**Background**

We make joints and drives for small robot arms and sell them through dealers, who stock spares and mend joints at their own benches with hand tools and a small press. Arm builders now ask for one compact hollow-shaft joint actuator: motor, reduction gear, holding brake, position sensing and servo drive in one round case, with the arm's cables running through its middle.

**Goals**

- Carry 10 kg at 0.3 m continuously (30 N m), with 66 N m at peak and up to 41 rpm.
- Run on 24 to 48 V and 300 W, with full speed needed at 48 V only.
- Hold 60 N m at the output with no power.
- Know the output angle at switch-on, without a homing move.
- Keep lost motion under 30 arcseconds.
- Works cost near 700 euros at 1,500 a year.

**Constraints**

- The carrying link registers on a 70 mm diameter, which is also the largest the case may be. It has sixteen M3 screws, evenly spaced on a 64 mm circle.
- The driven link registers on 56 mm. It has sixteen M3 screws on a 50 mm circle, at 18 degree steps with the quarter points left free.
- Both links are still being drawn, so shallow reliefs in their faces can be asked for.
- Length at most 105 mm over the connectors; mass at most 1.1 kg.
- A 16 mm cable bundle must pass through.
- Static loads on the output, each alone: 8.4 kN radial, 19.1 kN axial, 218 N m tilting.
- Dry indoor use, 0 to 40 °C, with no grease on the cables or links.
- Power and CAN pass on to the next joint. The arm's 24 V stop loop must act without software. The arm's supply takes back braking energy.

Our shop has presses, sheet-metal work, CNC mills and lathes, grinding, heat treatment, moulding and electronics assembly. Outside suppliers offer castings, extrusions, surface treatment, gears, bearings, motors and connectors.

The designer's answer:

**What the arm asks of 70 mm**

Ten kilograms at 0.3 m is 10 × 9.81 × 0.3 = 29.4 N m, so the 30 N m is a continuous load and the 66 N m leaves about 36 N m for acceleration. The cable bundle wants 16 mm; I give it an 18 mm bore in a 20 mm tube. Everything else has to be a ring round that tube.

An ordinary motor beside the tube is the cheap answer. Between tube and case there are (70 − 20) / 2 = 25 mm, less a wall, so the motor would be about 22 mm across. That is no 300 W motor. A frameless motor round the tube it is: stator 59 mm outside and 38 mm inside, 12 mm long, 0.096 N m/A.

The gear ratio now has two limits. At 10 A and 70% gear efficiency, 66 N m needs 66 / (0.96 × 0.70) = 98:1. At 48 V the motor can't pass 48 / 0.096 = 500 rad/s, which at 41 rpm allows 116:1.

Planetary stages would have a sun of at least 24 mm round the tube and a ring gear of at most 60 mm, so 1 + 60/24 = 3.5:1 each. That takes four stages, with backlash in each. A hat-type strain wave set does it in one. I clamp the flexspline's brim in the case and take the output from the circular spline: 202 / (202 − 200) = 101:1.

- **Continuous torque:** 5 A × 0.096 × 101 × 0.65 = 31.5 N m.
- **Peak torque:** 10 A × 0.096 × 101 × 0.70 = 68 N m.
- **Top speed:** 4,141 rpm at the motor asks 42 V. On 24 V the joint reaches 23.6 rpm at most, unloaded.
- **Both together:** 300 W × 0.70 / 66 N m is 3.2 rad/s, so peak torque is available up to 30 rpm at best.

**An output bearing between two screw circles**

The flexspline's cup is 40.5 mm across, and the carrying link's screw holes begin at 60.6 mm. That leaves 10 mm radially. Running clearance, two raceways and 4.5 mm rollers set crosswise already fill it, so a bought bearing with its own rings doesn't fit. I grind the raceways straight into the joint's inner and outer rings, both of 100Cr6. The driven link's threads lie in front of the inner raceway, in metal that is left soft.

Thirty-six rollers on a 52.5 mm circle, 3.5 mm long between their bevels, give 44 × (1 − 4.5 cos 45° / 52.5) × 36 × 3.5 × 4.5 × cos 45° = 16.6 kN static. The three loads in the brief each come to about 8.4 kN equivalent (19.1 × 0.44 axially, 2 × 218 / 52.5 in tilting), a factor of two. If the 8.4 kN radial load acts at the output face, 21.5 mm from the rollers, its tilt adds 6.9 kN and the factor drops to 1.08.

The rollers enter through a radial hole in the outer ring. A plug closes it, held by a hollow dowel round one of the ring screws. Splitting the ring would put a joint through the raceway.

Torque leaves by friction under the driven link's screws. Sixteen M3 of class 12.9 at 3.7 kN, friction 0.15 and 25 mm radius hold 222 N m, and 150 N m with 19.1 kN pulling on them. One dowel in a radial slot clocks the circular spline. A second stands clear in its hole, so the two can't fight the pilot that centres the gear.

**A rotor that must not float**

The rotor shaft is 42CrMo4, used as sold. It is turned and ground on its journals, then held on them while the oval cam is milled, so cam and bearings share one axis. A 6706 in front and a 6705 behind carry it.

I estimate that the gear thrusts the cam either way with up to 127 N at peak torque. The 25 N wave spring behind the rear bearing can't hold that. The motor encoder has only 0.4 mm to its sensor, so a threaded ring, M38 × 0.35, clamps the front bearing's outer ring on its shoulder.

The output tube is part of the 7075 flange and only 1 mm thick. A seal inside the shaft's nose runs on it at about 4.3 m/s, too fast for bare aluminium, so the flange is hard-anodised, 0.025 mm deep, and its tube polished; its wear is to be tested. The flange's two clamped faces are masked, because torque crosses them by friction. A 6704 in the rear cover steadies the tube's end.

**Holding the arm without power**

A brake on the rotor needs 1/101 of the output torque. The shaft is 24.6 mm across there, too large for stock brakes of this outside size, so we build our own, 51 mm across. Six springs of 18 N press an armature on a two-faced disc: 2 × 108 N × 0.35 × 18.15 mm = 1.37 N m. If friction falls to 0.28 it still gives 1.10 N m, or 111 N m at the output. The coil must pull the armature over 0.2 mm against 120 N. I reckon on 150 N with a hot coil, to be tested.

**Case, boards and leads**

Four aluminium sections follow one another: motor housing, brake housing, encoder housing and rear cover. Each of the last three registers on a 1 mm high, 68 mm spigot of the one before. Die castings would still need every register and bearing seat machined, and four tools spread over 1,500 a year work against the 700 euros. I turn and mill them from 6061 bar.

One encoder board sits between two magnet rings, the motor's in front and the output's behind. Each ring has 32 and 31 pole pairs, which give an absolute angle. An outside cell keeps the turn count.

The drive board lies behind. Its six transistors press a silicone pad, 2 mm squeezed to 1.6, against a part of the cover left thick for heat. The stop loop uses the third pole of the CAN sockets and cuts the brake coil and the gate drivers in hardware.

No lead crosses the moving joint. Motor and brake leads run beside the brake in loops with 29 mm of slack, so they can be plugged with the drive board held on edge.

**Putting it together, and apart**

1. The stator is bonded in. The rotor, built up on its front plate, is pressed in after it.
2. The output bearing and gear go on as a unit. The wave bearing is pressed on the cam last, because only the flexspline's toothed end can go oval.
3. The output flange closes the front.
4. Brake, encoders, drive board and cover follow from the rear. The hot-surface signs are stuck on last.

For repair the cover lifts off, since its bearing slides on the tube. With the boards, the output encoder's hub slides off once its set screws are loose, and the motor encoder's hub unscrews, which frees the brake. To change the gear, the output flange comes out and then the wave bearing. Its press fit holds 840 N and the flexspline leaves no room outside it for claws, so how a puller can grip it is still to be worked out.

**Against the brief**

- **30 and 66 N m:** 31.5 and 68 N m by calculation. The gear set's torque rating is to be confirmed with its maker; its efficiency, lowest with cold grease at 0 °C, and the winding temperature in a 40 °C room are to be tested; below 68% the peak takes more than 10 A and so a stronger drive; a thermistor trips the drive at 120 °C. By then the bare case could burn a hand, so it carries three hot-surface signs, 8 mm high. On its skin they would make it 70.4 mm across, so they lie in the motor housing's groove. The arm also needs a guard wherever hands can reach the joint at work; a sheet packed with each joint must say so, and is still to be written.
- **41 rpm at 48 V, 300 W:** met at light load, asking 42 V; not together with peak torque. At 24 V the 300 W are missed: the drive's 6.7 A supply current gives only 160 W. Is that enough? 300 W would take 300 / 24 = 12.5 A, but the motor peaks at 10 A, or 240 W. It would need another winding and a stronger drive, and the 15 A plugs could then feed no second joint.
- **60 N m held without power:** met, 111 N m at the lower friction.
- **Angle at switch-on:** to be tested. The output's ring is absolute, but which end of the sensor reads which track is still to be confirmed from its data sheet. Turns are kept only while the outside cell is connected.
- **Lost motion:** to be tested; it rests on the bought gear set.
- **Output loads:** missed for the radial load at the output face, the others to be tested. The rollers have a factor of 2, but 1.08 for that load, and nothing is left for combined loads. Friction under the driven link's screws, 16 × 3.7 × 0.15 = 8.9 kN, barely holds the radial load too. Roller bearings are usually given 1.5, which allows 16.6 / (1.5 × 1.82) = 6.1 kN at the face; is that enough?
- **Diameter and length:** met, 70 mm and 93 mm over the power plugs.
- **Mass:** to be weighed. I aim at 880 g; the pieces add up to nearer 990 g, still under 1.1 kg.
- **16 mm bundle:** met, 18 mm with rounded mouths.
- **Link faces:** met, but four screw heads stand 0.8 mm proud, so the carrying link needs four reliefs 5 mm wide and 1 mm deep.
- **Grease and dust:** lip seals and O-rings close the gear, to be tested. The connector windows are open, so the electronics suit dry rooms only.
- **Power and CAN onward:** met, two connectors of each. The power plugs are rated at 15 A, enough for two joints at 6.7 A. A third would overheat the first plug, so the arm's supply must feed each pair through its own 15 A fuse; the sheet must ask for that too.
- **Stop loop:** to be tested on the finished board.
- **Braking energy:** to be tested; up to 130 W goes back to the arm, as agreed; the joint has no resistor of its own.
- **Cost:** not costed yet; suppliers' quotes and shop times must be added up against the 700 euros. Housings turned from bar serve it.
- **Mending at dealers' benches:** missed for the gear, until its wave bearing can be pulled off, and so for the rotor and its two bearings, which come out only after the gear and the brake's hub. That hub is bonded to the shaft and, at 31 mm, can't pass the housing's 28 mm bore; it needs a means of drawing it off. Boards, encoders and the rest of the brake come off with hand tools.

**Still open**

The model below has none of this yet:

- Needed before release: the wave bearing's puller, a way to draw off the brake hub, the sheet for the arm builder and the costing.
- Also needed first, your two answers: power at 24 V and radial load at the face.

design.py (build123d, millimetres) builds the pieces and their assembly, and ends with product, the parts list, where each made piece names the folder of its shop programs. Its other words: bodies: what moves as one, the first standing still; joins: how the copies of a body hold; joints: a tree, each at 0 in the pose drawn; after: joints that move first; stops: copies that meet at the end of a range; couples: gears, screws, belts and cables; springs: their two ends; cables: drawn only; order: each copy with the way it comes from, and how far; show: about six seconds of the product at work; stands: false if it is held, hung or bolted down; mounted: what a wall, door or bench holds; part_of: the larger machine; yearly: how many are made in a year; spec: the ratings, loads, sizes and flows of such a product; drives: what moves each axis; tools: tool points with their payload; unit: two parts of one bought reducer or screw. Part 1 of 2:

FILE: design.py
"""Hollow-shaft robot joint actuator: 70 mm, strain wave gear 101:1, spring brake, two encoders, servo drive.

Every piece is drawn about the joint's axis, z, which runs from the output face (0) to the rear.
A turned section is a list of corners: (diameter, z) or (diameter, z, chamfer).
"""
import math

from build123d import *


def polar(radius, angle):
    return radius * math.cos(math.radians(angle)), radius * math.sin(math.radians(angle))


def circle_of(pcd, count, start=0.0):
    return [polar(pcd / 2, start + 360 * k / count) for k in range(count)]


# ---------------------------------------------------------------- the whole
body_d, bore_d, length = 70, 18, 93
flange_rear, spline_rear, ring_front, ring_rear, brim_rear = 3, 8, 13.5, 25.5, 28.5
motor_rear, brake_rear, encoder_rear, cover_rear, boss_rear = 52, 63, 74, 88.5, 89.5
case_roll, output_roll = 8.5, 25  # how the case and the flange lie about the axis
fit, lead_in, seam, edge_break = 0.04, 0.3, 0.2, 0.15  # play of pilots and bonded seats; chamfers
gear_fit, close_fit = 0.005, 0.01  # play of the pilots that centre the gear, and of those that centre tube and encoder
journal_press, slip = 0.006, 0.02  # ball bearings: ground journals k5; the tube is f6
pitch_of = {1.6: 0.35, 2: 0.4, 2.5: 0.45, 3: 0.5}
clear_of = {2: 2.2, 2.5: 2.7}
dowel_d, dowel_clear = 2, 2.1

# ---------------------------------------------------------------- output flange
flange_d, tube_d, tube_end = 56, 20, 89.2
recess_d, recess_depth, mouth_r, rear_mouth_r = 43, 0.2, 1.5, 0.5  # both mouths are round, for the robot's cables
flange_pilot_d, flange_pilot_end = 42.4, 4.6
stop_d, stop_front, stop_rear, stop_ramp = 20.6, 75.3, 76.3, 1.5  # a collar on the tube for the encoder's hub
output_pcd, output_hole_d, output_step = 50, 3.2, 18  # the next link's face: 16 x M3, ISO 273 fine
pocket_w, pocket_depth, pocket_blend = 6.2, 1.6, 0.8
flange_screws, flange_screw_l = circle_of(output_pcd, 4), 10
output_holes = [polar(output_pcd / 2, a) for a in range(0, 360, output_step) if a % 90]
output_dowel_angle = 2.5 * output_step
output_dowels, output_dowel_depth = circle_of(output_pcd, 2, output_dowel_angle), 4
mount_thread = 6  # depth of the user's M3 threads in both faces
flange_section = [
    (flange_d, 0, lead_in), (flange_d, flange_rear, seam), (flange_pilot_d - close_fit, flange_rear),
    (flange_pilot_d - close_fit, flange_pilot_end, lead_in), (tube_d - slip, flange_pilot_end), (tube_d - slip, stop_front - stop_ramp),
    (stop_d, stop_front), (stop_d, stop_rear), (tube_d - slip, stop_rear), (tube_d - slip, tube_end, lead_in),
    (bore_d, tube_end), (bore_d, recess_depth), (recess_d - 2 * recess_depth, recess_depth), (recess_d, 0)]

# ---------------------------------------------------------------- strain wave gear
# Three pilots lie between the cam and the circular spline. With the rear bearing's seat they leave it 0.013 off centre at most.
flex_teeth, spline_teeth, gear_module = 200, 202, 0.21
ratio = spline_teeth / (spline_teeth - flex_teeth)
cam_d, wave_d, wave_w, gear_front, cam_arcs = 30, 40, 6, 5, 16  # flexible ball bearing 30 x 40 x 6
flex_wall, flex_root_d, tooth_h, teeth_end = 0.25, 40.8, 0.3, 10
brim_d, brim_bore, diaphragm_front = 69.6, 56, 26.5
ring_pilot_end, spline_pilot_d, spline_seat_end = 26.3, 44, 10.4
# Its pilot alone centres the circular spline. One dowel clocks it in a radial slot; the other, a reserve, stands clear in its hole.
dowel_slot_w, dowel_room = dowel_d + fit, 2.4  # the room is the slot's length and the hole's diameter
cord, gland_w, gland_depth = 0.8, 1.1, 0.6
flange_oring_d, brim_oring_d, spline_gland_d = 44, 57.5, 46

# ---------------------------------------------------------------- crossed roller bearing
inner_d, seal_d, seal_w, seal_sunk = 55, 59, 3, 1.2
fixed_pcd, fixed_hole_d, fixed_step = 64, 3.4, 22.5  # the carrying link's face: 16 x M3, ISO 273 medium
# The four bright heads stand 0.8 proud of that face; the link has a relief 5 wide and 1 deep for each, which clocks it.
sunk_w, sunk_depth, sunk_blend, slot_w, slot_depth = 4.6, 2, 0.6, 5, 1.2
bright_angles = [fixed_step + 90 * k for k in range(4)]
black_angles = [fixed_step * k for k in range(16) if k % 4 != 1]
bright_screws = [polar(fixed_pcd / 2, a) for a in bright_angles]
black_screws = [polar(fixed_pcd / 2, a) for a in black_angles]
fixed_holes = circle_of(fixed_pcd, 16, fixed_step / 2)
# A full complement of rollers, for 41 rpm. Static ratings by ISO 76: 16.6 kN radial, 37 kN axial, 435 N m, twice the joint's.
race_pcd, race_z, land_gap, inner_bore = 52.5, 21.5, 0.5, 42
rollers, roller_d, roller_l, roller_edge = 36, 4.5, 4.4, 0.45
race_root_r = 0.5  # the inner ring's rear lip hangs on the root of its vee, which is round; the rollers' edges clear it
preload = 0.004  # the raceways are gauged, and the rollers taken from the 2 um grade that gives it
# The filling plug is pinned by a hollow dowel round a ring screw; its vee is ground from that pin's hole, flush with the raceway
plug_d, plug_angle, plug_top, plug_slot, plug_sink_d = 6.2, 270, 34.8, (1, 0.5), 6.8
plug_pin_d, plug_pin_bore, plug_pin_l, plug_pin_press = 3, 2.1, 9.6, 0.01
plug_screw = polar(fixed_pcd / 2, plug_angle)
vee = (roller_d - preload) / math.sqrt(2)  # from the rollers' centre to the root of a raceway
vee_half = vee - land_gap / 2
seal_front = ring_front + seal_sunk
seal_rear = seal_front + seal_w
track_end = seal_rear - 0.3
inner_land, outer_land = race_pcd - land_gap, race_pcd + land_gap
ring_pilot_d = brim_bore - gear_fit
inner_race = [(inner_land, race_z - vee_half), (race_pcd - 2 * vee, race_z), (inner_land, race_z + vee_half)]
outer_race = [(outer_land, race_z + vee_half), (race_pcd + 2 * vee, race_z), (outer_land, race_z - vee_half)]
inner_ring_section = [
    (inner_d, spline_rear, lead_in), (inner_d, track_end, lead_in), (inner_land, track_end), *inner_race,
    (inner_land, ring_rear, lead_in), (inner_bore, ring_rear, 1), (inner_bore, spline_seat_end, seam), (spline_pilot_d, spline_seat_end),
    (spline_pilot_d, spline_rear + gland_depth, 0.1), (spline_gland_d, spline_rear + gland_depth), (spline_gland_d, spline_rear, 0.1)]
outer_ring_section = [
    (body_d, ring_front, 0.4), (body_d, ring_rear, lead_in), (ring_pilot_d, ring_rear),
    (ring_pilot_d, ring_pilot_end, edge_break), (outer_land, ring_pilot_end, seam), *outer_race,
    (outer_land, seal_rear, seam), (seal_d, seal_rear, seam), (seal_d, ring_front, lead_in)]
plug_pin_section = [
    (plug_pin_d + plug_pin_press, 0, seam), (plug_pin_d + plug_pin_press, plug_pin_l, seam), (plug_pin_bore, plug_pin_l), (plug_pin_bore, 0)]

# ---------------------------------------------------------------- motor
stator_d, stator_bore, stack_front, stack_rear, end_turns = 59, 38, 34, 46, 2.5
slots, tooth_w, shoe_t, slot_mouth, back_iron = 18, 3, 1.2, 1.6, 2
poles, air_gap, magnet_t, magnet_gap = 20, 0.4, 1.8, 0.8
front_bearing, rear_bearing, tube_bearing = (30, 37), (25, 32), (tube_d, 27)  # 6706, 6705, 6704
bearing_w, bearing_ring_t, ball_d = 4, 1, 2
front_journal, rear_journal = front_bearing[0] + journal_press, rear_bearing[0] + journal_press
front_seat, rear_seat, tube_seat = front_bearing[1], rear_bearing[1] + close_fit, tube_bearing[1] + fit  # H6, G6, bonded
front_bearing_front, wall_front, wave_room = 28, 49, 0.8
# The gear thrusts the cam either way with 127 N at peak torque: the front bearing takes it, clamped on a shoulder by a threaded ring.
retainer_bore, retainer_d, retainer_pitch, retainer_t, retainer_relief_w = 33.7, 38, 0.35, 1.5, 1  # M38 x 0.35, tightened to 3 N m
retainer_key = (35.4, 3)  # across and width of the two notches that take the key
front_bearing_rear = front_bearing_front + bearing_w
retainer_relief_front = front_bearing_rear - retainer_relief_w
retainer_section = [(retainer_d, 0, lead_in), (retainer_d, retainer_t), (retainer_bore, retainer_t), (retainer_bore, 0, edge_break)]
rear_bearing_rear = wall_front + bearing_w
bead_d, bead_l, bead_r, bead_angle, bead_front = 1.2, 4, 23.2, 210, 43  # the winding's thermistor lies in a slot, between two coils

# ---------------------------------------------------------------- housings
groove_d, groove_front, groove_rear = 65, 40.5, 49.5
sign_w, sign_h, sign_t, sign_angles = 24, 8, 0.2, (30, 150, 270)  # hot-surface signs; in the groove they stay inside the 70 mm
tip_room_d, tip_room_depth = 2.5, 1.5  # for the tips of the brim screws
spigot_d, spigot_h = 68, 1  # each housing stands on the one before
motor_top, brake_top, encoder_top = motor_rear + spigot_h, brake_rear + spigot_h, encoder_rear + spigot_h
plate_front, plate_rear, plate_hub_d, plate_hub_end, plate_bore = 27.3, 31.4, 40.5, 33.5, 35.2
# The front plate is pressed into the stator's bore up to its rim, which stays under the face that the brim seats on
plate_press, plate_rim_d, plate_recess_d, plate_stop, plate_sunk = 0.04, 59.8, 60, 29.3, 0.05
hub_d, hub_bore, hub_end = 36, 28, 54.8  # round the rear rotor bearing
room_d, room_core_d, lug_r, lug_blend = 65, 56, 3, 2.6  # the room between the screw lugs
case_pcd, foot_pcd, foot_bore, foot_top = 62.5, 56, 51, 55
head_room_d, cap_head_h = 4.2, 2  # counterbore for ISO 4762 M2
cover_screws = circle_of(case_pcd, 4)
case_screws, case_screw_seat, case_thread = circle_of(case_pcd, 4, 45), 69.5, 5.5
foot_screws, ring_thread = circle_of(foot_pcd, 4, 65), 8
case_dowel, dowel_depth, foot_dowel_depth = polar(case_pcd / 2, 22.5), 3, 2.3
bulkhead_front, bulkhead_rear, bulkhead_bore, encoder_room_d = 68, 70, 30, 52
hub_relief_d, hub_relief_floor = 38, 69.5  # under the motor encoder's hub
motor_lead_angle, brake_lead_angle, bead_lead_angle, lead_r, inner_plug_r = 202, 345, 216.5, 26.4, 28.5
loop_r, loop_stagger, loop_bend, loop_run, brake_loop_run = 28.4, 1.5, 4, 10, 5  # the leads' service loops
lead_slot, motor_way_w, brake_way_w, way_from, way_to, way_corner = (16.5, 8.6), 16, 7.6, 24, 31.6, 1.6
front_plate_section = [
    (ring_pilot_d, plate_front, seam), (ring_pilot_d, brim_rear + plate_sunk), (plate_rim_d, brim_rear + plate_sunk),
    (plate_rim_d, plate_stop), (stator_d + plate_press, plate_stop), (stator_d + plate_press, plate_rear, lead_in),
    (plate_hub_d, plate_rear), (plate_hub_d, plate_hub_end, lead_in),
    (retainer_d, plate_hub_end), (retainer_d, retainer_relief_front), (front_seat, retainer_relief_front, retainer_pitch / 2), (front_seat, front_bearing_front),
    (plate_bore, front_bearing_front), (plate_bore, plate_front)]
motor_housing_section = [
    (body_d, brim_rear, 0.4), (body_d, groove_front, lead_in), (groove_d, groove_front), (groove_d, groove_rear),
    (body_d, groove_rear, lead_in), (body_d, motor_rear, lead_in), (spigot_d - fit, motor_rear), (spigot_d - fit, motor_top, lead_in),
    (hub_d, motor_top), (hub_d, hub_end, lead_in), (hub_bore, hub_end), (hub_bore, rear_bearing_rear + wave_room),
    (rear_seat, rear_bearing_rear + wave_room), (rear_seat, wall_front, lead_in), (stator_d - 2, wall_front),
    (stator_d - 2, stack_rear), (stator_d, stack_rear), (stator_d, plate_stop, 0.1), (plate_recess_d, plate_stop), (plate_recess_d, brim_rear, edge_break)]
brake_housing_section = [
    (body_d, motor_rear, seam), (body_d, brake_rear, seam / 2), (spigot_d - fit, brake_rear), (spigot_d - fit, brake_top, lead_in),
    (room_core_d, brake_top), (room_core_d, foot_top), (foot_bore, foot_top), (foot_bore, motor_top),
    (spigot_d, motor_top), (spigot_d, motor_rear, lead_in)]
encoder_housing_section = [
    (body_d, brake_rear, seam / 2), (body_d, encoder_rear, seam), (spigot_d - fit, encoder_rear), (spigot_d - fit, encoder_top, lead_in),
    (encoder_room_d, encoder_top, lead_in), (encoder_room_d, bulkhead_rear), (hub_relief_d, bulkhead_rear), (hub_relief_d, hub_relief_floor),
    (bulkhead_bore, hub_relief_floor), (bulkhead_bore, bulkhead_front, lead_in), (room_core_d, bulkhead_front), (room_core_d, brake_top),
    (spigot_d, brake_top), (spigot_d, brake_rear, lead_in)]

# ---------------------------------------------------------------- rear cover and its ports
boss_d, lip_d, lip_t, cover_t = 30, 25.2, 0.7, 1.5
tube_bearing_front = boss_rear - lip_t - bearing_w
heat_sector = 84  # degrees of the cover that stay thick over the transistors
lamp_holes, lamp_hole_d = [polar(20, 270), polar(25.5, 307.5)], 2.2
window_corners = [(-7.2, 27.8), (-6.4, 10), (10, 3.4), (19, 9.6), (14.9, 15.3), (18.8, 21.2), (8.2, 27.8)]
window_inner_r, window_r, window_bevel, window_bevel_angle = 15.6, 1.1, 0.3, 30
service_r, service_angle, service_window = 25.5, 331, (5.6, 8.4)
power_x, power_y, power_size, power_pitch = 3.6, 21.5, (10.2, 5.2), 5  # Amass XT30UPB-M
can_radii, can_angle, battery_r, battery_angle = (19, 24.6), 58, 18.2, 36
cover_section = [
    (body_d, encoder_rear, seam), (body_d, cover_rear, 0.4), (boss_d, cover_rear), (boss_d, boss_rear, lead_in),
    (lip_d, boss_rear), (lip_d, boss_rear - lip_t), (tube_seat, boss_rear - lip_t), (tube_seat, tube_bearing_front, lead_in),
    (room_core_d, tube_bearing_front), (room_core_d, encoder_top), (spigot_d, encoder_top), (spigot_d, encoder_rear, lead_in)]

# ---------------------------------------------------------------- spring brake
# 2 linings x 6 springs x 18 N x friction 0.35 x radius 18.15 mm = 1.37 N m; 1.10 N m if the friction falls to 0.28
# The hot coil pulls with 150 N at 24 V over a gap of 0.25; the springs press with 120 N at most.
brake_d, brake_bore, brake_pcd, brake_gap, pole_face = 51, 26, 45, 0.2, 61
coil_bore, coil_d, coil_depth, coil_notch_w = 31, 39.6, 4.6, 3.4
armature_t, disc_t, disc_d, lining_t, lining_bore, counter_t, counter_bore = 2, 1, 39.6, 0.5, 33, 1.5, 32
counter_rim_d, counter_ear_w = 43, 12
armature_front = pole_face - brake_gap - armature_t
disc_front = armature_front - lining_t - disc_t
counter_rear = disc_front - lining_t
counter_front = counter_rear - counter_t
spacer_d, spacer_l, guide_w = 4.5, pole_face - counter_rear, 4.8
spring_d, spring_wire, spring_coils, spring_free, spring_hole_d, spring_depth = 3.4, 0.6, 6, 8, 3.6, 6
spring_l = spring_depth + brake_gap
spacer_angle = brake_lead_angle - 15
brake_springs = circle_of(brake_pcd, 6, brake_lead_angle + 15)
brake_spacers = circle_of(brake_pcd, 3, spacer_angle)
brake_mounts, sink_d = circle_of(brake_pcd, 3, brake_lead_angle + 45), 4.5  # countersink for ISO 10642 M2
toothed_d, hub_teeth, hub_gap_r, hub_tip_r, tooth_play = 31, 16, 1.3, 1.05, 0.06
drive_d, drive_flats, hub_chamfer = 24.6, 23.4, 0.3
brake_hub_front, brake_hub_rear = counter_front, armature_front - 0.4
brake_body_section = [
    (brake_d, pole_face, lead_in), (brake_d, bulkhead_front, lead_in), (bulkhead_bore - fit, bulkhead_front),
    (bulkhead_bore - fit, hub_relief_floor, lead_in), (brake_bore, hub_relief_floor), (brake_bore, pole_face, seam)]
brake_spacer_section = [(spacer_d, 0, 0.1), (spacer_d, spacer_l, 0.1), (clear_of[2.5], spacer_l), (clear_of[2.5], 0)]

# ---------------------------------------------------------------- rotor shaft
collar_d, waist_d, waist_front, waist_rear, waist_ramp, shoulder_d = 32, 28, 12, 26.5, 3, 27
shaft_bore, shaft_room_d, shaft_room_end, tube_seal_d, tube_seal_w = 21, 25, 44, 26, 4
tail_d, tail_pitch, tail_pilot_d, tail_front, tail_pilot_end, shaft_end = 23, 0.5, 23.2, 66, 67, 70.9  # M23 x 0.5 for the encoder's hub
tail_thread_front = tail_pilot_end + 1.5 * tail_pitch
hub_thread_front = tail_thread_front + 1.5 * tail_pitch
cam_rear, cam_press = gear_front + wave_w, 0.03  # the fit holds 840 N
cam_blank_d = cam_d + 2 * gear_module + 0.3
shaft_section = [
    (cam_blank_d, gear_front, 0.9), (cam_blank_d, cam_rear), (collar_d, cam_rear), (collar_d, waist_front), (waist_d, waist_front + waist_ramp),
    (waist_d, waist_rear - waist_ramp), (collar_d, waist_rear), (collar_d, front_bearing_front), (front_journal, front_bearing_front),
    (front_journal, front_bearing_rear), (front_bearing[0] - fit, front_bearing_rear + 0.5), (front_bearing[0] - fit, stack_rear, lead_in),
    (shoulder_d, stack_rear), (shoulder_d, wall_front), (rear_journal, wall_front), (rear_journal, brake_hub_front - 0.8),
    (drive_d - fit, brake_hub_front), (drive_d - fit, tail_front, 0.1), (tail_pilot_d - close_fit, tail_front),
    (tail_pilot_d - close_fit, tail_pilot_end), (tail_d, tail_pilot_end + 0.1), (tail_d, shaft_end, lead_in),
    (shaft_bore, shaft_end), (shaft_bore, shaft_room_end + 2), (shaft_room_d, shaft_room_end), (shaft_room_d, gear_front + tube_seal_w),
    (tube_seal_d, gear_front + tube_seal_w), (tube_seal_d, gear_front, lead_in)]

# ---------------------------------------------------------------- encoders and boards
# A nonius ring faces each side of one board. Each has two tracks, of 32 and 31 pole pairs, which give the absolute angle.
track_bore, track_d, track_t, sensor_r, counter_r = 21, 33.5, 1, 13.5, 15.3
sensor_gap, sensor_h, encoder_board_t, drive_board_t = 0.4, 0.9, 1.6, 1.6
encoder_board_front = encoder_top - encoder_board_t
motor_track_front = encoder_board_front - sensor_h - sensor_gap - track_t
output_track_front = stop_rear
sleeve_d, rim_d, rim_top, spanner_w = 25.2, 37, 72, 3
motor_hub_section = [
    (sleeve_d, tail_front, seam), (sleeve_d, bulkhead_rear), (rim_d, bulkhead_rear, seam), (rim_d, rim_top, seam),
    (track_d + fit, rim_top, edge_break), (track_d + fit, motor_track_front), (tail_d, motor_track_front),
    (tail_d, hub_thread_front), (tail_pilot_d, hub_thread_front - 0.1), (tail_pilot_d, tail_front, edge_break)]
output_hub_d, output_hub_rear, set_screw_d, set_screw_l, set_screw_angles = 26, 80.5, 1.6, 3, (90, 180)  # flat points, 0.04 N m
set_screw_z = (output_track_front + track_t + output_hub_rear) / 2
output_hub_section = [
    (track_bore - fit, output_track_front, 0.1), (track_bore - fit, output_track_front + track_t), (output_hub_d, output_track_front + track_t, 0.1),
    (output_hub_d, output_hub_rear, seam), (tube_d, output_hub_rear, seam), (tube_d, output_track_front, 0.1)]
board_d, board_bore, board_notch_r = 63, 22, 4
encoder_board_d, encoder_board_bore, encoder_board_flat, ear_w, ear_play = 50, 21.2, 14.3, 6, 0.2
standoff_flats, standoff_l, standoff_stud, standoff_thread = 4, 6, 5, 4.6
drive_board_front = encoder_top + standoff_l
drive_board_top = drive_board_front + drive_board_t
board_screw_r, board_screw_angles = 28.5, (35, 147, 240, 295)  # uneven, so that the boards fit one way only
board_screws = [polar(board_screw_r, a) for a in board_screw_angles]
bulk_capacitors, capacitor_room_d = [polar(24.3, a) for a in (57, 123)], 12  # they hang from the drive board into the housing
transistor_size, transistor_h, bridge_r, leg_pitch, pair_pitch = 3.3, 1, 21.5, 8.8, 4.4
pad_size, pad_t, pad_corner, pad_seat = (6, 27), 2, 2.2, 0.4
motor_plug_size, motor_pitch, motor_socket_h, motor_plug_h = (11.8, 5), 3.5, 8, 5  # Amass MR30
brake_plug_size, brake_pitch, brake_socket_h, brake_plug_h = (5.9, 4.5), 2, 6, 2  # JST PH
bead_socket_r, bead_socket_size, bead_plug_l, bead_pitch = 20.5, (4, 4.25, 2.9), 2, 1  # JST SH, side entry
stack_r, stack_angle, stack_rows, stack_pitch = 20.7, 355, 6, 1.27
stack_size, stack_base, shroud_size, shroud_h = (8.1, 3.1), 1.6, (10.2, 5.1), 4.8
power_pin_hole, motor_pin_hole, brake_pin_hole = 1.8, 1.7, 0.75


def across(radius, angle, z=0.0):
    """A place on a circle whose x runs along the circle and whose y points at the axis."""
    return Location((*polar(radius, angle), z), angle + 90)


def radial(radius, angle, z):
    """A plane on a circle that faces away from the axis."""
    return Plane((*polar(radius, angle), z), x_dir=(0, 0, 1), z_dir=(*polar(1, angle), 0))


power_places = [Location((x, power_y, drive_board_top), 90) for x in (power_x, -power_x)]
can_places = [across(r, can_angle, drive_board_top) for r in can_radii]
battery_place = across(battery_r, battery_angle, drive_board_top)
service_place = across(service_r, service_angle, drive_board_top)
motor_socket_place = across(inner_plug_r, motor_lead_angle, drive_board_front) * Rot(180, 0, 0)
brake_socket_place = across(inner_plug_r, brake_lead_angle, drive_board_front) * Rot(180, 0, 0)
bead_socket_place = across(bead_socket_r, bead_lead_angle, encoder_top)
transistor_places = [Rot(0, 0, motor_lead_angle) * Pos(bridge_r, leg * leg_pitch + side * pair_pitch / 2, drive_board_top)
                     for leg in (-1, 0, 1) for side in (-1, 1)]


def pins_of(place, count, pitch):
    return [tuple((place * Pos((k - (count - 1) / 2) * pitch, 0)).position)[:2] for k in range(count)]


# ================================================================ sketches and features that pieces share
def corners(rows):
    """The (radius, z) points of a turned section, with its chamfers cut."""
    plain, points = [Vector(row[0] / 2, row[1]) for row in rows], []
    for k, row in enumerate(rows):
        if len(row) == 2:
            points.append(plain[k])
        else:
            points += [plain[k] + (other - plain[k]).normalized() * row[2] for other in (plain[k - 1], plain[(k + 1) % len(rows)])]
    return [(p.X, p.Y) for p in points]


def turned(rows):
    with BuildSketch(Plane.XZ) as sketch:
        Polygon(*corners(rows), align=None)
    return sketch.sketch


def annulus(inside, outside, z=0.0):
    with BuildSketch(Plane.XY.offset(z)) as sketch:
        Circle(outside / 2)
        Circle(inside / 2, mode=Mode.SUBTRACT)
    return sketch.sketch


def spots(points, d, z):
    with BuildSketch(Plane.XY.offset(z)) as sketch:
        with Locations(*points):
            Circle(d / 2)
    return sketch.sketch


def drill(points, d, start, end):
    extrude(spots(points, d, start), end - start, mode=Mode.SUBTRACT)


def countersink(points, d, z, way=1):
    """Breaks the edges of holes of that diameter, whose mouths lie at z."""
    extrude(spots(points, d + 2 * edge_break, z), way * edge_break, taper=45, mode=Mode.SUBTRACT)


def core_depth(d, depth):
    return depth + 3 * pitch_of[d]


def tap_blind(points, d, start, depth, way=1):
    drill(points, d, start, start + way * depth)
    drill(points, d - pitch_of[d], start, start + way * core_depth(d, depth))


def at_radius(vertices, radius):
    return [v for v in vertices if abs(math.hypot(v.X, v.Y) - radius) < 0.001]


def near(vertices, points, reach):
    return [v for v in vertices if any(math.dist((v.X, v.Y), p) < reach for p in points)]


def flange_face():
    """What stands of the output face between the four screw pockets."""
    with BuildSketch() as sketch:
        Circle(flange_d / 2)
        with PolarLocations(output_pcd / 2 + pocket_w / 2, 4):
            SlotCenterToCenter(pocket_w, pocket_w, mode=Mode.SUBTRACT)
        fillet(at_radius(sketch.vertices(), flange_d / 2), pocket_blend)
    return sketch.sketch


def ring_face():
    """What stands of the outer ring's face between the black screws' pockets, which are open to the seal."""
    with BuildSketch() as sketch:
        Circle(body_d / 2)
        Circle(seal_d / 2, mode=Mode.SUBTRACT)
        with Locations(*[Location(polar(fixed_pcd / 2 - sunk_w / 2, a), a) for a in black_angles]):
            SlotCenterToCenter(sunk_w, sunk_w, mode=Mode.SUBTRACT)
        fillet(near(at_radius(sketch.vertices(), seal_d / 2), black_screws, sunk_w), sunk_blend)
    return sketch.sketch


def ears(play=0.0, z=0.0):
    """The encoder board lies on them, in four seats of its housing."""
    with BuildSketch(Plane.XY.offset(z)) as sketch:
        with Locations(*[Location(polar(board_screw_r - ear_w, a), a) for a in board_screw_angles]):
            SlotCenterToCenter(2 * ear_w, ear_w + play)
    return sketch.sketch


def room(screws, z=0.0):
    """The inside of a housing: round, with a lug for each screw and one for the dowel."""
    lugs = [*screws, case_dowel]
    with BuildSketch(Plane.XY.offset(z)) as sketch:
        Circle(room_d / 2)
        with Locations(*lugs):
            Circle(lug_r, mode=Mode.SUBTRACT)
        fillet(near(at_radius(sketch.vertices(), room_d / 2), lugs, lug_r + 0.1), lug_blend)
    return sketch.sketch


def lead_way(z=0.0):
    """The motor's leads pass it with their plug on."""
    with BuildSketch(Plane.XY.offset(z)) as sketch:
        with Locations(across(lead_r, motor_lead_angle)):
            RectangleRounded(*lead_slot, way_corner)
    return sketch.sketch


def plug_ways(z=0.0):
    with BuildSketch(Plane.XY.offset(z)) as sketch:
        for angle, width in ((motor_lead_angle, motor_way_w), (brake_lead_angle, brake_way_w)):
            with Locations(across((way_from + way_to) / 2, angle)):
                RectangleRounded(width, way_to - way_from, way_corner)
    return sketch.sketch


def cover_relief(z=0.0):
    """Headroom over the drive board: all round the bearing boss but for the sector that takes the heat."""
    whole = room(cover_screws)
    sides = [motor_lead_angle + way * heat_sector / 2 for way in (-1, 1)]
    with BuildSketch(Plane.XY.offset(z)) as sketch:
        add(whole)
        Circle(boss_d / 2, mode=Mode.SUBTRACT)
        Polygon((0, 0), *[polar(body_d, a) for a in sides], align=None, mode=Mode.SUBTRACT)
        fillet(near(sketch.vertices(), [polar(d / 2, a) for a in sides for d in (boss_d, room_d)], 0.1), lug_blend)
    return sketch.sketch


def windows(z=0.0):
    with BuildSketch(Plane.XY.offset(z)) as sketch:
        Polygon(*window_corners, align=None)
        Circle(window_inner_r, mode=Mode.SUBTRACT)
        fillet(sketch.vertices(), window_r)
        with Locations(polar(service_r, service_angle)):
            RectangleRounded(*service_window, window_r, rotation=service_angle)
    return sketch.sketch


def pad_pocket(z=0.0):
    with BuildSketch(Plane.XY.offset(z)) as sketch:
        with Locations(polar(bridge_r, motor_lead_angle)):
            RectangleRounded(*pad_size, pad_corner, rotation=motor_lead_angle)
    return sketch.sketch


def cam_oval(mean_d, z=0.0):
    """The gear's wave, radius = mean + module x cos 2a, in arcs that follow it within 1 um."""
    step = 360 / cam_arcs
    on_wave = lambda a: polar(mean_d / 2 + gear_module * math.cos(math.radians(2 * a)), a)
    with BuildSketch(Plane.XY.offset(z)) as sketch:
        with BuildLine():
            for k in range(cam_arcs):
                ThreePointArc(*[on_wave((k + part) * step) for part in (-0.5, 0, 0.5)])
        make_face()
    return sketch.sketch


def gear_teeth(count, inner, outer, z):
    step = 360 / count
    tooth = ((inner, -0.4), (outer, -0.12), (outer, 0.12), (inner, 0.4))
    with BuildSketch(Plane.XY.offset(z)) as sketch:
        Polygon(*[polar(d / 2, (k + part) * step) for k in range(count) for d, part in tooth], align=None)
    return sketch.sketch


def hub_outline(play=0.0, z=0.0):
    with BuildSketch(Plane.XY.offset(z)) as sketch:
        Circle(toothed_d / 2 + play)
        with PolarLocations(toothed_d / 2, hub_teeth):
            Circle(hub_gap_r - play, mode=Mode.SUBTRACT)
        fillet(at_radius(sketch.vertices(), toothed_d / 2 + play), hub_tip_r + play)
    return sketch.sketch


def key_notches():
    with BuildSketch() as sketch:
        SlotOverall(*retainer_key)
    return sketch.sketch


def double_d(z=0.0):
    with BuildSketch(Plane.XY.offset(z)) as sketch:
        Circle(drive_d / 2)
        Rectangle(drive_d + 2, drive_flats, mode=Mode.INTERSECT)
    return sketch.sketch


# ================================================================ made pieces
def make_output_flange():
    face = flange_face()
    with BuildPart() as part:
        extrude(face, pocket_depth)
        chamfer(part.edges().group_by(Axis.Z)[0], lead_in)
        extrude(spots([(0, 0)], flange_d, pocket_depth), tube_end - pocket_depth)
        revolve(turned(flange_section), Axis.Z, mode=Mode.INTERSECT)
        for end, radius in ((0, mouth_r), (-1, rear_mouth_r)):
            mouths = part.edges().filter_by(GeomType.CIRCLE).filter_by(lambda e: abs(e.radius - bore_d / 2) < 0.001)
            fillet(mouths.sort_by(Axis.Z)[end], radius)
        drill(output_holes, output_hole_d, 0, flange_rear)
        countersink(output_holes, output_hole_d, 0)
        drill(flange_screws, clear_of[2.5], 0, flange_rear)
    return part.part


def make_inner_ring():
    with BuildPart() as part:
        with BuildSketch(Plane.XZ) as sketch:
            Polygon(*corners(inner_ring_section), align=None)
            fillet(near(sketch.vertices(), [(race_pcd / 2 - vee, race_z)], 0.001), race_root_r)
        revolve(axis=Axis.Z)
        tap_blind(output_holes, 3, spline_rear, mount_thread)
        tap_blind(flange_screws, 2.5, spline_rear, mount_thread)
        drill(output_dowels, dowel_d, spline_rear, spline_rear + output_dowel_depth)
        drill(output_dowels, dowel_d - 0.2, spline_rear, spline_rear + output_dowel_depth + 0.6)
    return part.part


def make_outer_ring():
    face = ring_face()
    with BuildPart() as part:
        revolve(turned(outer_ring_section), Axis.Z)
        with BuildSketch(Plane.XY.offset(ring_front)):  # pockets for the black screws
            Circle(body_d / 2)
            add(face, mode=Mode.SUBTRACT)
        extrude(amount=sunk_depth, mode=Mode.SUBTRACT)
        with BuildSketch(Plane.XY.offset(ring_front)):  # slots for the bright screws
            with PolarLocations(fixed_pcd / 2, len(bright_angles), bright_angles[0]):
                Rectangle(2 * slot_w, slot_w)
        extrude(amount=slot_depth, mode=Mode.SUBTRACT)
        drill(fixed_holes, fixed_hole_d, ring_front, ring_rear)
        countersink(fixed_holes, fixed_hole_d, ring_front)
        drill(black_screws + bright_screws, clear_of[2], ring_front, ring_rear)
        drill([plug_screw], plug_pin_d, ring_front, ring_rear)
        with Locations(radial(body_d / 2, plug_angle, race_z)):
            CounterSinkHole(plug_d / 2, plug_sink_d / 2, body_d / 2, counter_sink_angle=90)
    return part.part


def make_filling_plug():
    """Stands on its outer end; the joint's axis lies plug_top above that, along y."""
    with BuildPart() as part:
        Cylinder((plug_d - gear_fit) / 2, plug_top - outer_land / 2, align=(Align.CENTER, Align.CENTER, Align.MIN))
        with BuildSketch(Plane.YZ.shift_origin((0, 0, plug_top - race_pcd / 2))):
            Polygon((-vee, 0), (0, -vee), (vee, 0), align=None)
        revolve(axis=Axis((0, 0, plug_top), (0, 1, 0)), mode=Mode.SUBTRACT)
        with Locations(Plane.XZ.shift_origin((0, 0, plug_top - fixed_pcd / 2))):
            Hole(plug_pin_d / 2)
        Box(2 * plug_d, *plug_slot, align=(Align.CENTER, Align.CENTER, Align.MIN), mode=Mode.SUBTRACT)  # a blade turns it into line
    return part.part


def make_plug_pin():
    with BuildPart() as part:
        revolve(turned(plug_pin_section), Axis.Z)
    return part.part


def make_front_plate():
    with BuildPart() as part:
        revolve(turned(front_plate_section), Axis.Z)
    return part.part


def make_retaining_ring():
    with BuildPart() as part:
        revolve(turned(retainer_section), Axis.Z)
        extrude(key_notches(), retainer_t, mode=Mode.SUBTRACT)
    return part.part


def make_motor_housing():
    with BuildPart() as part:
        revolve(turned(motor_housing_section), Axis.Z)
        tap_blind(fixed_holes, 3, brim_rear, mount_thread)
        tap_blind(black_screws, 2, brim_rear, ring_thread)
        drill(bright_screws, tip_room_d, brim_rear, brim_rear + tip_room_depth)
        drill(foot_screws, 2, wall_front, motor_top)
        drill([case_dowel], dowel_d, motor_top - foot_dowel_depth, motor_top)
        drill([case_dowel], dowel_d - 0.2, motor_top - foot_dowel_depth - 0.6, motor_top)
        extrude(lead_way(wall_front), motor_top - wall_front, mode=Mode.SUBTRACT)
    return part.part


def make_rotor_shaft():
    oval = cam_oval(cam_d + cam_press)
    with BuildPart() as part:
        revolve(turned(shaft_section), Axis.Z)
        with BuildSketch(Plane.XY.offset(gear_front)):
            Circle(collar_d / 2)
            add(oval, mode=Mode.SUBTRACT)
        extrude(amount=wave_w, mode=Mode.SUBTRACT)
        with BuildSketch(Plane.XY.offset(brake_hub_front)):  # two flats drive the brake hub
            Circle(collar_d / 2)
            Rectangle(collar_d, drive_flats - fit, mode=Mode.SUBTRACT)
        extrude(amount=tail_front - brake_hub_front, mode=Mode.SUBTRACT)
    return part.part


def make_brake_housing():
    with BuildPart() as part:
        revolve(turned(brake_housing_section), Axis.Z)
        extrude(room(case_screws, foot_top), brake_top - foot_top, mode=Mode.SUBTRACT)
        extrude(lead_way(motor_top), foot_top - motor_top, mode=Mode.SUBTRACT)
        drill(foot_screws, clear_of[2], motor_top, foot_top)
        tap_blind(case_screws, 2, brake_top, case_thread, way=-1)
        drill([case_dowel], dowel_clear, motor_top, brake_top)
    return part.part


def make_encoder_housing():
    """Its bulkhead carries the brake in front; four seats in its rear face carry both boards."""
    with BuildPart() as part:
        revolve(turned(encoder_housing_section), Axis.Z)
        extrude(room(case_screws, brake_top), bulkhead_front - brake_top, mode=Mode.SUBTRACT)
        extrude(plug_ways(bulkhead_front), encoder_top - bulkhead_front, mode=Mode.SUBTRACT)
        extrude(ears(ear_play, encoder_board_front), encoder_board_t, mode=Mode.SUBTRACT)
        drill(bulk_capacitors, capacitor_room_d, bulkhead_rear, encoder_top)
        drill(case_screws, clear_of[2], brake_top, encoder_top)
        drill(case_screws, head_room_d, case_screw_seat, encoder_top)
        drill(cover_screws + board_screws, 2, bulkhead_front, encoder_top)
        drill([case_dowel], dowel_d, brake_top, encoder_top)
        with Locations(*[(*p, bulkhead_rear) for p in brake_mounts]):
            CounterSinkHole(clear_of[2] / 2, sink_d / 2, counter_sink_angle=90)
    return part.part


def make_rear_cover():
    with BuildPart() as part:
        revolve(turned(cover_section), Axis.Z)
        extrude(room(cover_screws, encoder_top), tube_bearing_front - encoder_top, mode=Mode.SUBTRACT)
        extrude(cover_relief(tube_bearing_front), cover_rear - cover_t - tube_bearing_front, mode=Mode.SUBTRACT)
        extrude(pad_pocket(tube_bearing_front), pad_seat, mode=Mode.SUBTRACT)
        extrude(windows(cover_rear - cover_t), cover_t, mode=Mode.SUBTRACT)
        extrude(windows(cover_rear - window_bevel), window_bevel, taper=-window_bevel_angle, mode=Mode.SUBTRACT)
        drill(cover_screws, clear_of[2], encoder_top, cover_rear)
        drill(cover_screws, head_room_d, cover_rear - cap_head_h, cover_rear)
        countersink(cover_screws, head_room_d, cover_rear, way=-1)
        drill(lamp_holes, lamp_hole_d, cover_rear - cover_t, cover_rear)
        countersink(lamp_holes, lamp_hole_d, cover_rear, way=-1)
        drill([case_dowel], dowel_clear, encoder_top, encoder_top + dowel_depth)
    return part.part


def make_brake_body():
    with BuildPart() as part:
        revolve(turned(brake_body_section), Axis.Z)
        extrude(annulus(coil_bore, coil_d, pole_face), coil_depth, mode=Mode.SUBTRACT)
        with BuildSketch(Plane.XY.offset(pole_face)):  # the coil's leads leave here
            with Locations(across(brake_pcd / 2, brake_lead_angle)):
                Rectangle(coil_notch_w, brake_d - coil_d)
        extrude(amount=coil_depth, mode=Mode.SUBTRACT)
        drill(brake_springs, spring_hole_d, pole_face, pole_face + spring_depth)
        drill(brake_spacers, 2.5, pole_face, bulkhead_front)
        drill(brake_mounts, 2, pole_face, bulkhead_front)
    return part.part


def make_armature():
    with BuildPart() as part:
        with BuildSketch():
            Circle(brake_d / 2)
            Circle(brake_bore / 2, mode=Mode.SUBTRACT)
            with PolarLocations(brake_pcd / 2 + guide_w / 2, len(brake_spacers), spacer_angle):  # it slides on the spacers
                SlotCenterToCenter(guide_w, guide_w, mode=Mode.SUBTRACT)
        extrude(amount=armature_t)
    return part.part


def make_counterplate():
    with BuildPart() as part:
        with BuildSketch() as sketch:
            with PolarLocations(brake_pcd / 2, len(brake_spacers), spacer_angle):
                Rectangle(counter_ear_w, counter_ear_w)
            Circle(counter_rim_d / 2)
            Circle(brake_d / 2, mode=Mode.INTERSECT)
            fillet(near(sketch.vertices(), brake_spacers, counter_ear_w * 0.7), 1.5)
            Circle(counter_bore / 2, mode=Mode.SUBTRACT)
        extrude(amount=counter_t)
        drill(brake_spacers, clear_of[2.5], 0, counter_t)
    return part.part


def make_friction_disc():
    """The toothed carrier of the two linings."""
    with BuildPart() as part:
        Cylinder(disc_d / 2, disc_t, align=(Align.CENTER, Align.CENTER, Align.MIN))
        extrude(hub_outline(tooth_play), disc_t, mode=Mode.SUBTRACT)
    return part.part


def make_brake_hub():
    with BuildPart() as part:
        extrude(hub_outline(z=brake_hub_front), brake_hub_rear - brake_hub_front)
        revolve(turned([(toothed_d + 2 * hub_chamfer, brake_hub_rear - 2 * hub_chamfer), (toothed_d + 2 * hub_chamfer, brake_hub_rear),
                        (toothed_d - 2 * hub_chamfer, brake_hub_rear)]), Axis.Z, mode=Mode.SUBTRACT)  # leads the disc on
        extrude(double_d(brake_hub_front), brake_hub_rear - brake_hub_front, mode=Mode.SUBTRACT)
    return part.part


def make_brake_spacer():
    with BuildPart() as part:
        revolve(turned(brake_spacer_section), Axis.Z)
    return part.part


def make_brake_spring():
    with BuildPart() as part:
        extrude(annulus(spring_d - 2 * spring_wire, spring_d), spring_l)
    return part.part


def make_motor_encoder_hub():
    with BuildPart() as part:
        revolve(turned(motor_hub_section), Axis.Z)
        with BuildSketch(Plane.XY.offset(motor_track_front)):  # two notches in the rim take a spanner
            Rectangle(2 * rim_d, spanner_w)
        extrude(amount=track_t, mode=Mode.SUBTRACT)
    return part.part


def make_output_encoder_hub():
    with BuildPart() as part:
        revolve(turned(output_hub_section), Axis.Z)
        with Locations(*[radial(output_hub_d / 2, a, set_screw_z) for a in set_screw_angles]):
            Hole(set_screw_d / 2, output_hub_d / 4)
    return part.part


def make_encoder_board():
    lugs = ears()
    with BuildPart() as part:
        with BuildSketch() as sketch:
            Circle(encoder_board_d / 2)
            with Locations((0, encoder_board_flat)):  # the drive board's capacitors pass here
                Rectangle(board_d, board_d, align=(Align.CENTER, Align.MIN), mode=Mode.SUBTRACT)
            add(lugs)
            fillet([v for v in near(sketch.vertices(), board_screws, 2 * ear_w) if math.hypot(v.X, v.Y) < board_screw_r], 1)
            Circle(encoder_board_bore / 2, mode=Mode.SUBTRACT)
        extrude(amount=encoder_board_t)
        drill(board_screws, clear_of[2], 0, encoder_board_t)
    return part.part


def make_drive_board():
    with BuildPart() as part:
        extrude(annulus(board_bore, board_d), drive_board_t)
        drill([*cover_screws, case_dowel], 2 * board_notch_r, 0, drive_board_t)
        drill(board_screws, clear_of[2], 0, drive_board_t)
        drill([p for place in power_places for p in pins_of(place, 2, power_pitch)], power_pin_hole, 0, drive_board_t)
        drill(pins_of(motor_socket_place, 3, motor_pitch), motor_pin_hole, 0, drive_board_t)
        drill(pins_of(brake_socket_place, 2, brake_pitch), brake_pin_hole, 0, drive_board_t)
    return part.part


def make_thermal_pad():
    """As cut; the cover squeezes it by a fifth."""
    with BuildPart() as part:
        with BuildSketch():
            RectangleRounded(*pad_size, pad_corner)
        extrude(amount=pad_t)
    return part.part


# ================================================================ bought pieces
def gland(oring_d, z):
    return annulus(oring_d + cord - gland_w, oring_d + cord + gland_w, z)


def make_circular_spline():
    tip_d = flex_root_d + 2 * tooth_h + 0.06
    with BuildPart() as part:
        revolve(turned([
            (flange_d, flange_rear, seam), (flange_d, spline_rear, 0.4), (spline_pilot_d - gear_fit, spline_rear),
            (spline_pilot_d - gear_fit, teeth_end, seam), (wave_d, teeth_end), (wave_d, gear_front),
            (flange_pilot_d, gear_front), (flange_pilot_d, flange_rear, 0.1)]), Axis.Z)
        extrude(gland(flange_oring_d, flange_rear), gland_depth, mode=Mode.SUBTRACT)
        drill(output_holes, output_hole_d, flange_rear, spline_rear)
        drill(flange_screws, clear_of[2.5], flange_rear, spline_rear)
        with BuildSketch(Plane.XY.offset(flange_rear)):
            with Locations(output_dowels[0]):
                SlotOverall(dowel_room, dowel_slot_w, rotation=output_dowel_angle)
        extrude(amount=spline_rear - flange_rear, mode=Mode.SUBTRACT)
        drill(output_dowels[1:], dowel_room, flange_rear, spline_rear)
        extrude(gear_teeth(spline_teeth, tip_d, tip_d + 2 * tooth_h, gear_front), teeth_end - gear_front, mode=Mode.SUBTRACT)
    return part.part

def make_flexspline():
    """Drawn round; the cam pushes its teeth one module out into mesh at two places"""
    cup_d, knee = wave_d + 2 * flex_wall, diaphragm_front + flex_wall
    with BuildPart() as part:
        revolve(turned([
            (cup_d, teeth_end), (cup_d, diaphragm_front, 0.6), (brim_bore, diaphragm_front), (brim_bore, ring_rear),
            (brim_d, ring_rear, seam), (brim_d, brim_rear, seam), (brim_bore, brim_rear, 0.1), (brim_bore, knee),
            (wave_d, knee, 0.75), (wave_d, teeth_end)]), Axis.Z)
        extrude(gland(brim_oring_d, ring_rear), gland_depth, mode=Mode.SUBTRACT)
        extrude(gland(brim_oring_d, brim_rear), -gland_depth, mode=Mode.SUBTRACT)
        drill(fixed_holes, fixed_hole_d, ring_rear, brim_rear)
        drill(black_screws, clear_of[2], ring_rear, brim_rear)
        drill(bright_screws, 2, ring_rear, brim_rear)
        extrude(gear_teeth(flex_teeth, flex_root_d, flex_root_d + 2 * tooth_h, gear_front), teeth_end - gear_front)
        drill([(0, 0)], wave_d, gear_front, teeth_end)
    return part.part


def make_wave_bearing():
    """The wave generator's thin bearing: two races, 23 balls and their cage."""
    race_t, ball, balls, track = 1.1, 3.2, 23, (cam_d + wave_d) / 2
    with BuildPart() as part:
        extrude(cam_oval(cam_d + 2 * race_t), wave_w)
        extrude(cam_oval(cam_d), wave_w, mode=Mode.SUBTRACT)
        revolve(turned([(wave_d - 0.06, 0, lead_in), (wave_d - 0.06, wave_w, lead_in), (wave_d - 2 * race_t, wave_w), (wave_d - 2 * race_t, 0)]), Axis.Z)
        with Locations(*[(*p, wave_w / 2) for p in circle_of(track, balls, 2)]):
            Sphere(ball / 2)
        extrude(annulus(track - 1.2, track + 1.2, wave_w / 2 + 0.8), 1.6)
    return part.part


def make_roller():
    with BuildPart() as part:
        Cylinder(roller_d / 2, roller_l)
        chamfer(part.edges().filter_by(GeomType.CIRCLE), roller_edge)
    return part.part


def make_lip_seal(shaft, seat, width):
    """Closed face at z = 0; the lip leans toward the grease."""
    deep = seat - shaft
    with BuildPart() as part:
        revolve(turned([
            (seat, 0), (seat, width, 0.25), (seat - 0.3 * deep, width), (seat - 0.3 * deep, 0.25 * width), (shaft + 0.45 * deep, 0.25 * width),
            (shaft + 0.25 * deep, 0.7 * width), (shaft, 0.65 * width), (shaft, 0.5 * width), (shaft + 0.2 * deep, 0)]), Axis.Z)
    return part.part


def make_oring(inside):
    with BuildPart() as part:
        Torus((inside + cord) / 2, cord / 2)
    return part.part


def make_bearing_inner(bore, outside):
    land = bore + 2 * bearing_ring_t
    with BuildPart() as part:
        revolve(turned([(land, 0), (land, bearing_w), (bore, bearing_w, 0.25), (bore, 0, 0.25)]), Axis.Z)
        with Locations((0, 0, bearing_w / 2)):
            Torus((bore + outside) / 4, ball_d / 2 + 0.02, mode=Mode.SUBTRACT)
    return part.part


def make_bearing_outer(bore, outside, crimps=0):
    """The outer ring with its balls and both shields; a pressed shield's rim is crimped in at so many places."""
    land, shield_bore, sunk, shield_t = outside - 2 * bearing_ring_t, bore + 2 * bearing_ring_t + 0.3, 0.2, 0.3
    with BuildPart() as part:
        revolve(turned([(outside, 0, 0.25), (outside, bearing_w, 0.25), (land, bearing_w), (land, 0)]), Axis.Z)
        for z in (sunk, bearing_w - sunk - shield_t):
            extrude(annulus(shield_bore, land, z), shield_t)
        if crimps:
            with BuildSketch(Plane.XY.offset(sunk), Plane.XY.offset(bearing_w - sunk)):
                with PolarLocations(land / 2 - 0.4, crimps):
                    Rectangle(0.6, 0.4)
            extrude(amount=shield_t / 2, both=True, mode=Mode.SUBTRACT)
        with Locations(*[(*p, bearing_w / 2) for p in circle_of((bore + outside) / 2, 16, 10)]):
            Sphere(ball_d / 2)
    return part.part


def make_wave_spring():
    """Four waves, 1.4 high when free; drawn 0.1 into the bearing and into the housing's lip."""
    inside, outside, strip, waves, steps = 28.2, 31.6, 0.3, 4, 48
    rise = (wave_room + 0.2 - strip) / 2
    with BuildPart() as part:
        for half in (0, steps // 2):
            for k in range(half, half + steps // 2 + 1):
                angle = 360 * k / steps
                centre = (*polar((inside + outside) / 4, angle), wave_room / 2 + rise * math.cos(math.radians(waves * angle)))
                with BuildSketch(Plane(centre, x_dir=(*polar(1, angle), 0), z_dir=(*polar(1, angle + 90), 0))):
                    Rectangle((outside - inside) / 2, strip)
            loft(ruled=True)
    return part.part


def make_stator():
    with BuildPart() as part:
        with BuildSketch(Plane.XY.offset(stack_front)):
            Circle((stator_d - fit) / 2)
            Circle(stator_d / 2 - back_iron, mode=Mode.SUBTRACT)
            Circle(stator_bore / 2 + shoe_t)
            with PolarLocations((stator_d + stator_bore) / 4, slots):
                Rectangle((stator_d - stator_bore) / 2 - 1, tooth_w)
            with PolarLocations(stator_bore / 2, slots, 180 / slots):
                Rectangle(4 * shoe_t, slot_mouth, mode=Mode.SUBTRACT)
            Circle(stator_bore / 2, mode=Mode.SUBTRACT)
        extrude(amount=stack_rear - stack_front)
        chamfer(part.edges().filter_by(GeomType.CIRCLE).group_by(SortBy.RADIUS)[-1], lead_in)
    return part.part


def make_winding():
    """A coil on each tooth, and the ring that joins them in star."""
    first, last, build = 21, 26.8, 1.9
    with BuildPart() as part:
        planes = [Plane((*polar(first, a), (stack_front + stack_rear) / 2), x_dir=(0, 0, 1), z_dir=(*polar(1, a), 0)) for a in range(0, 360, 360 // slots)]
        with BuildSketch(*planes):
            RectangleRounded(stack_rear - stack_front + 2 * build, tooth_w + 2 * build, build)
            Rectangle(stack_rear - stack_front, tooth_w, mode=Mode.SUBTRACT)
        extrude(amount=last - first)
        extrude(annulus(2 * lead_r - 5, 2 * lead_r + 2, stack_rear + end_turns), -1)
    return part.part


def make_rotor():
    """A steel yoke with twenty magnets; its nose holds the front bearing against the shaft's collar."""
    outside = stator_bore - 2 * air_gap
    yoke_d = outside - 2 * magnet_t
    with BuildPart() as part:
        with BuildSketch(Plane.XY.offset(stack_front)):
            Circle(outside / 2)
            with PolarLocations(outside / 2, poles):
                Rectangle(3 * magnet_t, magnet_gap, mode=Mode.SUBTRACT)
            Circle(yoke_d / 2)
            Circle(front_bearing[0] / 2, mode=Mode.SUBTRACT)
        extrude(amount=stack_rear - stack_front)
        extrude(annulus(front_bearing[0], collar_d, front_bearing_rear), stack_front - front_bearing_rear)
    return part.part


def make_sleeve(inside, outside, height):
    """The brake's coil, a friction lining or an encoder's magnet ring."""
    with BuildPart() as part:
        extrude(annulus(inside, outside), height)
    return part.part


def make_thermistor():
    with BuildPart() as part:
        Cylinder(bead_d / 2, bead_l, align=(Align.CENTER, Align.CENTER, Align.MIN))
        fillet(part.edges().sort_by(Axis.Z)[0], bead_d / 3)
    return part.part


def make_warning_sign():
    """A label, bent round the floor of the motor housing's groove."""
    with BuildPart() as part:
        with BuildSketch():
            Circle(groove_d / 2 + sign_t)
            Circle(groove_d / 2, mode=Mode.SUBTRACT)
            with Locations((groove_d / 2, 0)):
                Rectangle(groove_d, sign_w, mode=Mode.INTERSECT)
        extrude(amount=sign_h)
    return part.part


def keyed(size, key, inset=0.0, z=0.0):
    """A plug's outline: two corners are cut off at its -x end, so that it fits one way only."""
    with BuildSketch(Plane.XY.offset(z)) as sketch:
        Rectangle(size[0] - 2 * inset, size[1] - 2 * inset)
        chamfer(sketch.vertices().group_by(Axis.X)[0], key - 0.6 * inset)
        fillet(sketch.vertices(), 0.4)
    return sketch.sketch


def make_pin_socket(size, height, hollow, key, count, pitch, pin_d, tail_d):
    """A keyed shroud round upright pins, whose tails are soldered through the board."""
    pins = pins_of(Location(), count, pitch)
    with BuildPart() as part:
        extrude(keyed(size, key), height)
        extrude(keyed(size, key, 0.55, height), -hollow, mode=Mode.SUBTRACT)
        extrude(spots(pins, pin_d, height - hollow), hollow - 1.5)
        extrude(spots(pins, tail_d, 0), -drive_board_t - 0.8)
    return part.part


def make_lead_plug(size, height, hollow, key, count, pitch, pin_d):
    """The mate of a pin socket: z = 0 lies on the shroud's rim."""
    with BuildPart() as part:
        extrude(keyed(size, key), height)
        extrude(keyed(size, key, 0.55), -hollow)
        drill(pins_of(Location(), count, pitch), pin_d, -hollow, -1)
    return part.part


def make_power_plug():
    height = length - drive_board_top
    with BuildPart() as part:
        extrude(keyed(power_size, 1.6), height)
        extrude(keyed(power_size, 1.6, 0.55, height), -6.4, mode=Mode.SUBTRACT)
        with BuildSketch():  # a rib on each long wall, between the poles
            with GridLocations(0, power_size[1] - 1.4, 1, 2):
                Rectangle(0.7, 0.7)
        extrude(amount=height - 0.4)
        drill(pins_of(Location(), 2, power_pitch), 2, 0, height)
    return part.part


def make_power_pin():
    """A 2 mm bullet, slit crosswise so that it springs."""
    top = length - drive_board_top - 0.8
    with BuildPart() as part:
        Cylinder(1, top, align=(Align.CENTER, Align.CENTER, Align.MIN))
        fillet(part.edges().sort_by(Axis.Z)[-1], 0.7)
        extrude(spots([(0, 0)], power_pin_hole - 0.2, 0), -drive_board_t - 0.8)
        with Locations((0, 0, top)):
            Box(3, 0.25, 7, mode=Mode.SUBTRACT)
            Box(0.25, 3, 7, mode=Mode.SUBTRACT)
    return part.part


def make_signal_socket(count, pitch, width, depth):
    """An upright surface-mount wafer, JST GH or SH, with two keyways and its blades."""
    height, hollow, wall = 4.2, 3, 0.45
    mouth = (count - 1) * pitch + 2
    with BuildPart() as part:
        Box(width, depth, height, align=(Align.CENTER, Align.CENTER, Align.MIN))
        with BuildSketch(Plane.XY.offset(height)):
            with Locations((0, -0.2)):
                Rectangle(mouth, depth - 2 * wall - 0.4)
            with GridLocations(mouth - 0.6, 0, 2, 1):
                Rectangle(0.6, depth - 2 * wall)
            if width - mouth > 2:  # pockets of the solder tabs
                with Locations(*[(way * (width / 2 - 0.6), depth / 4) for way in (-1, 1)]):
                    Rectangle(0.5, 1)
        extrude(amount=-hollow, mode=Mode.SUBTRACT)
        with BuildSketch(Plane.XY.offset(height - hollow)):
            with GridLocations(pitch, 0, count, 1):
                Rectangle(0.25, 0.7)
        extrude(amount=hollow - 0.6)
    return part.part


def bead_plug_nose():
    width, depth, height = bead_socket_size
    with BuildSketch(Plane.XZ.offset(depth / 2)) as sketch:
        with Locations((0, height / 2)):
            Rectangle(width - 1, height - 1)
    return sketch.sketch


def make_thermistor_socket():
    """It lies on the board, its mouth toward -y."""
    with BuildPart() as part:
        Box(*bead_socket_size, align=(Align.CENTER, Align.CENTER, Align.MIN))
        extrude(bead_plug_nose(), -3, mode=Mode.SUBTRACT)
    return part.part


def make_thermistor_plug():
    width, depth, height = bead_socket_size
    with BuildPart() as part:
        with Locations((0, -(depth + bead_plug_l) / 2, height / 2)):
            Box(width, bead_plug_l, height - 0.4)
        extrude(bead_plug_nose(), -3)
    return part.part


def stack_pins(z):
    with BuildSketch(Plane.XY.offset(z)) as sketch:
        with GridLocations(stack_pitch, stack_pitch, stack_rows, 2):
            Rectangle(0.4, 0.4)
    return sketch.sketch


def make_stack_header():
    """Its shroud finds the socket before the pins do."""
    with BuildPart() as part:
        Box(*shroud_size, shroud_h, align=(Align.CENTER, Align.CENTER, Align.MIN))
        with Locations((0, 0, stack_base)):
            Box(stack_size[0] + 0.2, stack_size[1] + 0.2, shroud_h, align=(Align.CENTER, Align.CENTER, Align.MIN), mode=Mode.SUBTRACT)
        chamfer(part.faces().sort_by(Axis.Z)[-1].inner_wires()[0].edges(), 0.6)
        extrude(stack_pins(stack_base), 2.4)
    return part.part


def make_stack_socket():
    with BuildPart() as part:
        Box(*stack_size, standoff_l - stack_base, align=(Align.CENTER, Align.CENTER, Align.MIN))
        extrude(stack_pins(standoff_l - stack_base), -3, mode=Mode.SUBTRACT)
    return part.part


def make_transistor():
    with BuildPart() as part:
        Box(transistor_size, transistor_size, transistor_h, align=(Align.CENTER, Align.CENTER, Align.MIN))
    return part.part


def hexagon(flats, z):
    with BuildSketch(Plane.XY.offset(z)) as sketch:
        RegularPolygon(flats / 2, 6, major_radius=False)
    return sketch.sketch


def make_cap_screw(shank):
    """ISO 4762 M2"""
    with BuildPart() as part:
        revolve(turned([(0, -shank), (2, -shank, 0.24), (2, 0), (3.8, 0), (3.8, cap_head_h, 0.2), (0, cap_head_h)]), Axis.Z)
        extrude(hexagon(1.5, cap_head_h), -1.1, mode=Mode.SUBTRACT)
    return part.part


def make_set_screw():
    """ISO 4026 M1.6"""
    with BuildPart() as part:
        revolve(turned([(0, -set_screw_l), (set_screw_d, -set_screw_l, 0.2), (set_screw_d, 0), (0, 0)]), Axis.Z)
        extrude(hexagon(0.7, 0), -1.2, mode=Mode.SUBTRACT)
    return part.part


def make_board_spacer():
    """A hexagon pillar with an M2 stud, which screws the encoder board down, and an M2 hole for the drive board's screw."""
    with BuildPart() as part:
        extrude(hexagon(standoff_flats, 0), standoff_l)
        revolve(turned([(0, -standoff_stud), (2, -standoff_stud, 0.24), (2, 0), (0, 0)]), Axis.Z)
        drill([(0, 0)], 2, standoff_l - standoff_thread, standoff_l)
    return part.part


def make_flange_screw():
    """M2.5 with a low head"""
    head_d, head_h = 4.5, 1.4
    with BuildPart() as part:
        revolve(turned([(0, -flange_screw_l), (2.5, -flange_screw_l, 0.3), (2.5, 0), (head_d, 0), (head_d, head_h, 0.2), (0, head_h)]), Axis.Z)
        extrude(hexagon(2, head_h), -1, mode=Mode.SUBTRACT)
    return part.part


def make_button_screw(shank):
    """ISO 7380 M2.5"""
    with BuildPart() as part:
        with BuildSketch(Plane.XZ):
            with BuildLine():
                Polyline((0.95, 1.4), (0, 1.4), (0, -shank), (0.95, -shank), (1.25, 0.3 - shank), (1.25, 0), (2.35, 0), (2.35, 0.2))
                ThreePointArc((2.35, 0.2), (1.8, 0.95), (0.95, 1.4))
            make_face()
        revolve(axis=Axis.Z)
        extrude(hexagon(1.5, 1.4), -1, mode=Mode.SUBTRACT)
    return part.part


def make_sunk_screw(overall):
    """ISO 10642 M2"""
    with BuildPart() as part:
        revolve(turned([(0, -overall), (2, -overall, 0.2), (2, 1 - sink_d / 2), (sink_d, 0), (0, 0)]), Axis.Z)
        extrude(hexagon(1.3, 0), -0.8, mode=Mode.SUBTRACT)
    return part.part


def make_dowel(long):
    """ISO 2338"""
    with BuildPart() as part:
        revolve(turned([(0, 0), (dowel_d, 0, 0.2), (dowel_d, long, 0.2), (0, long)]), Axis.Z)
    return part.part
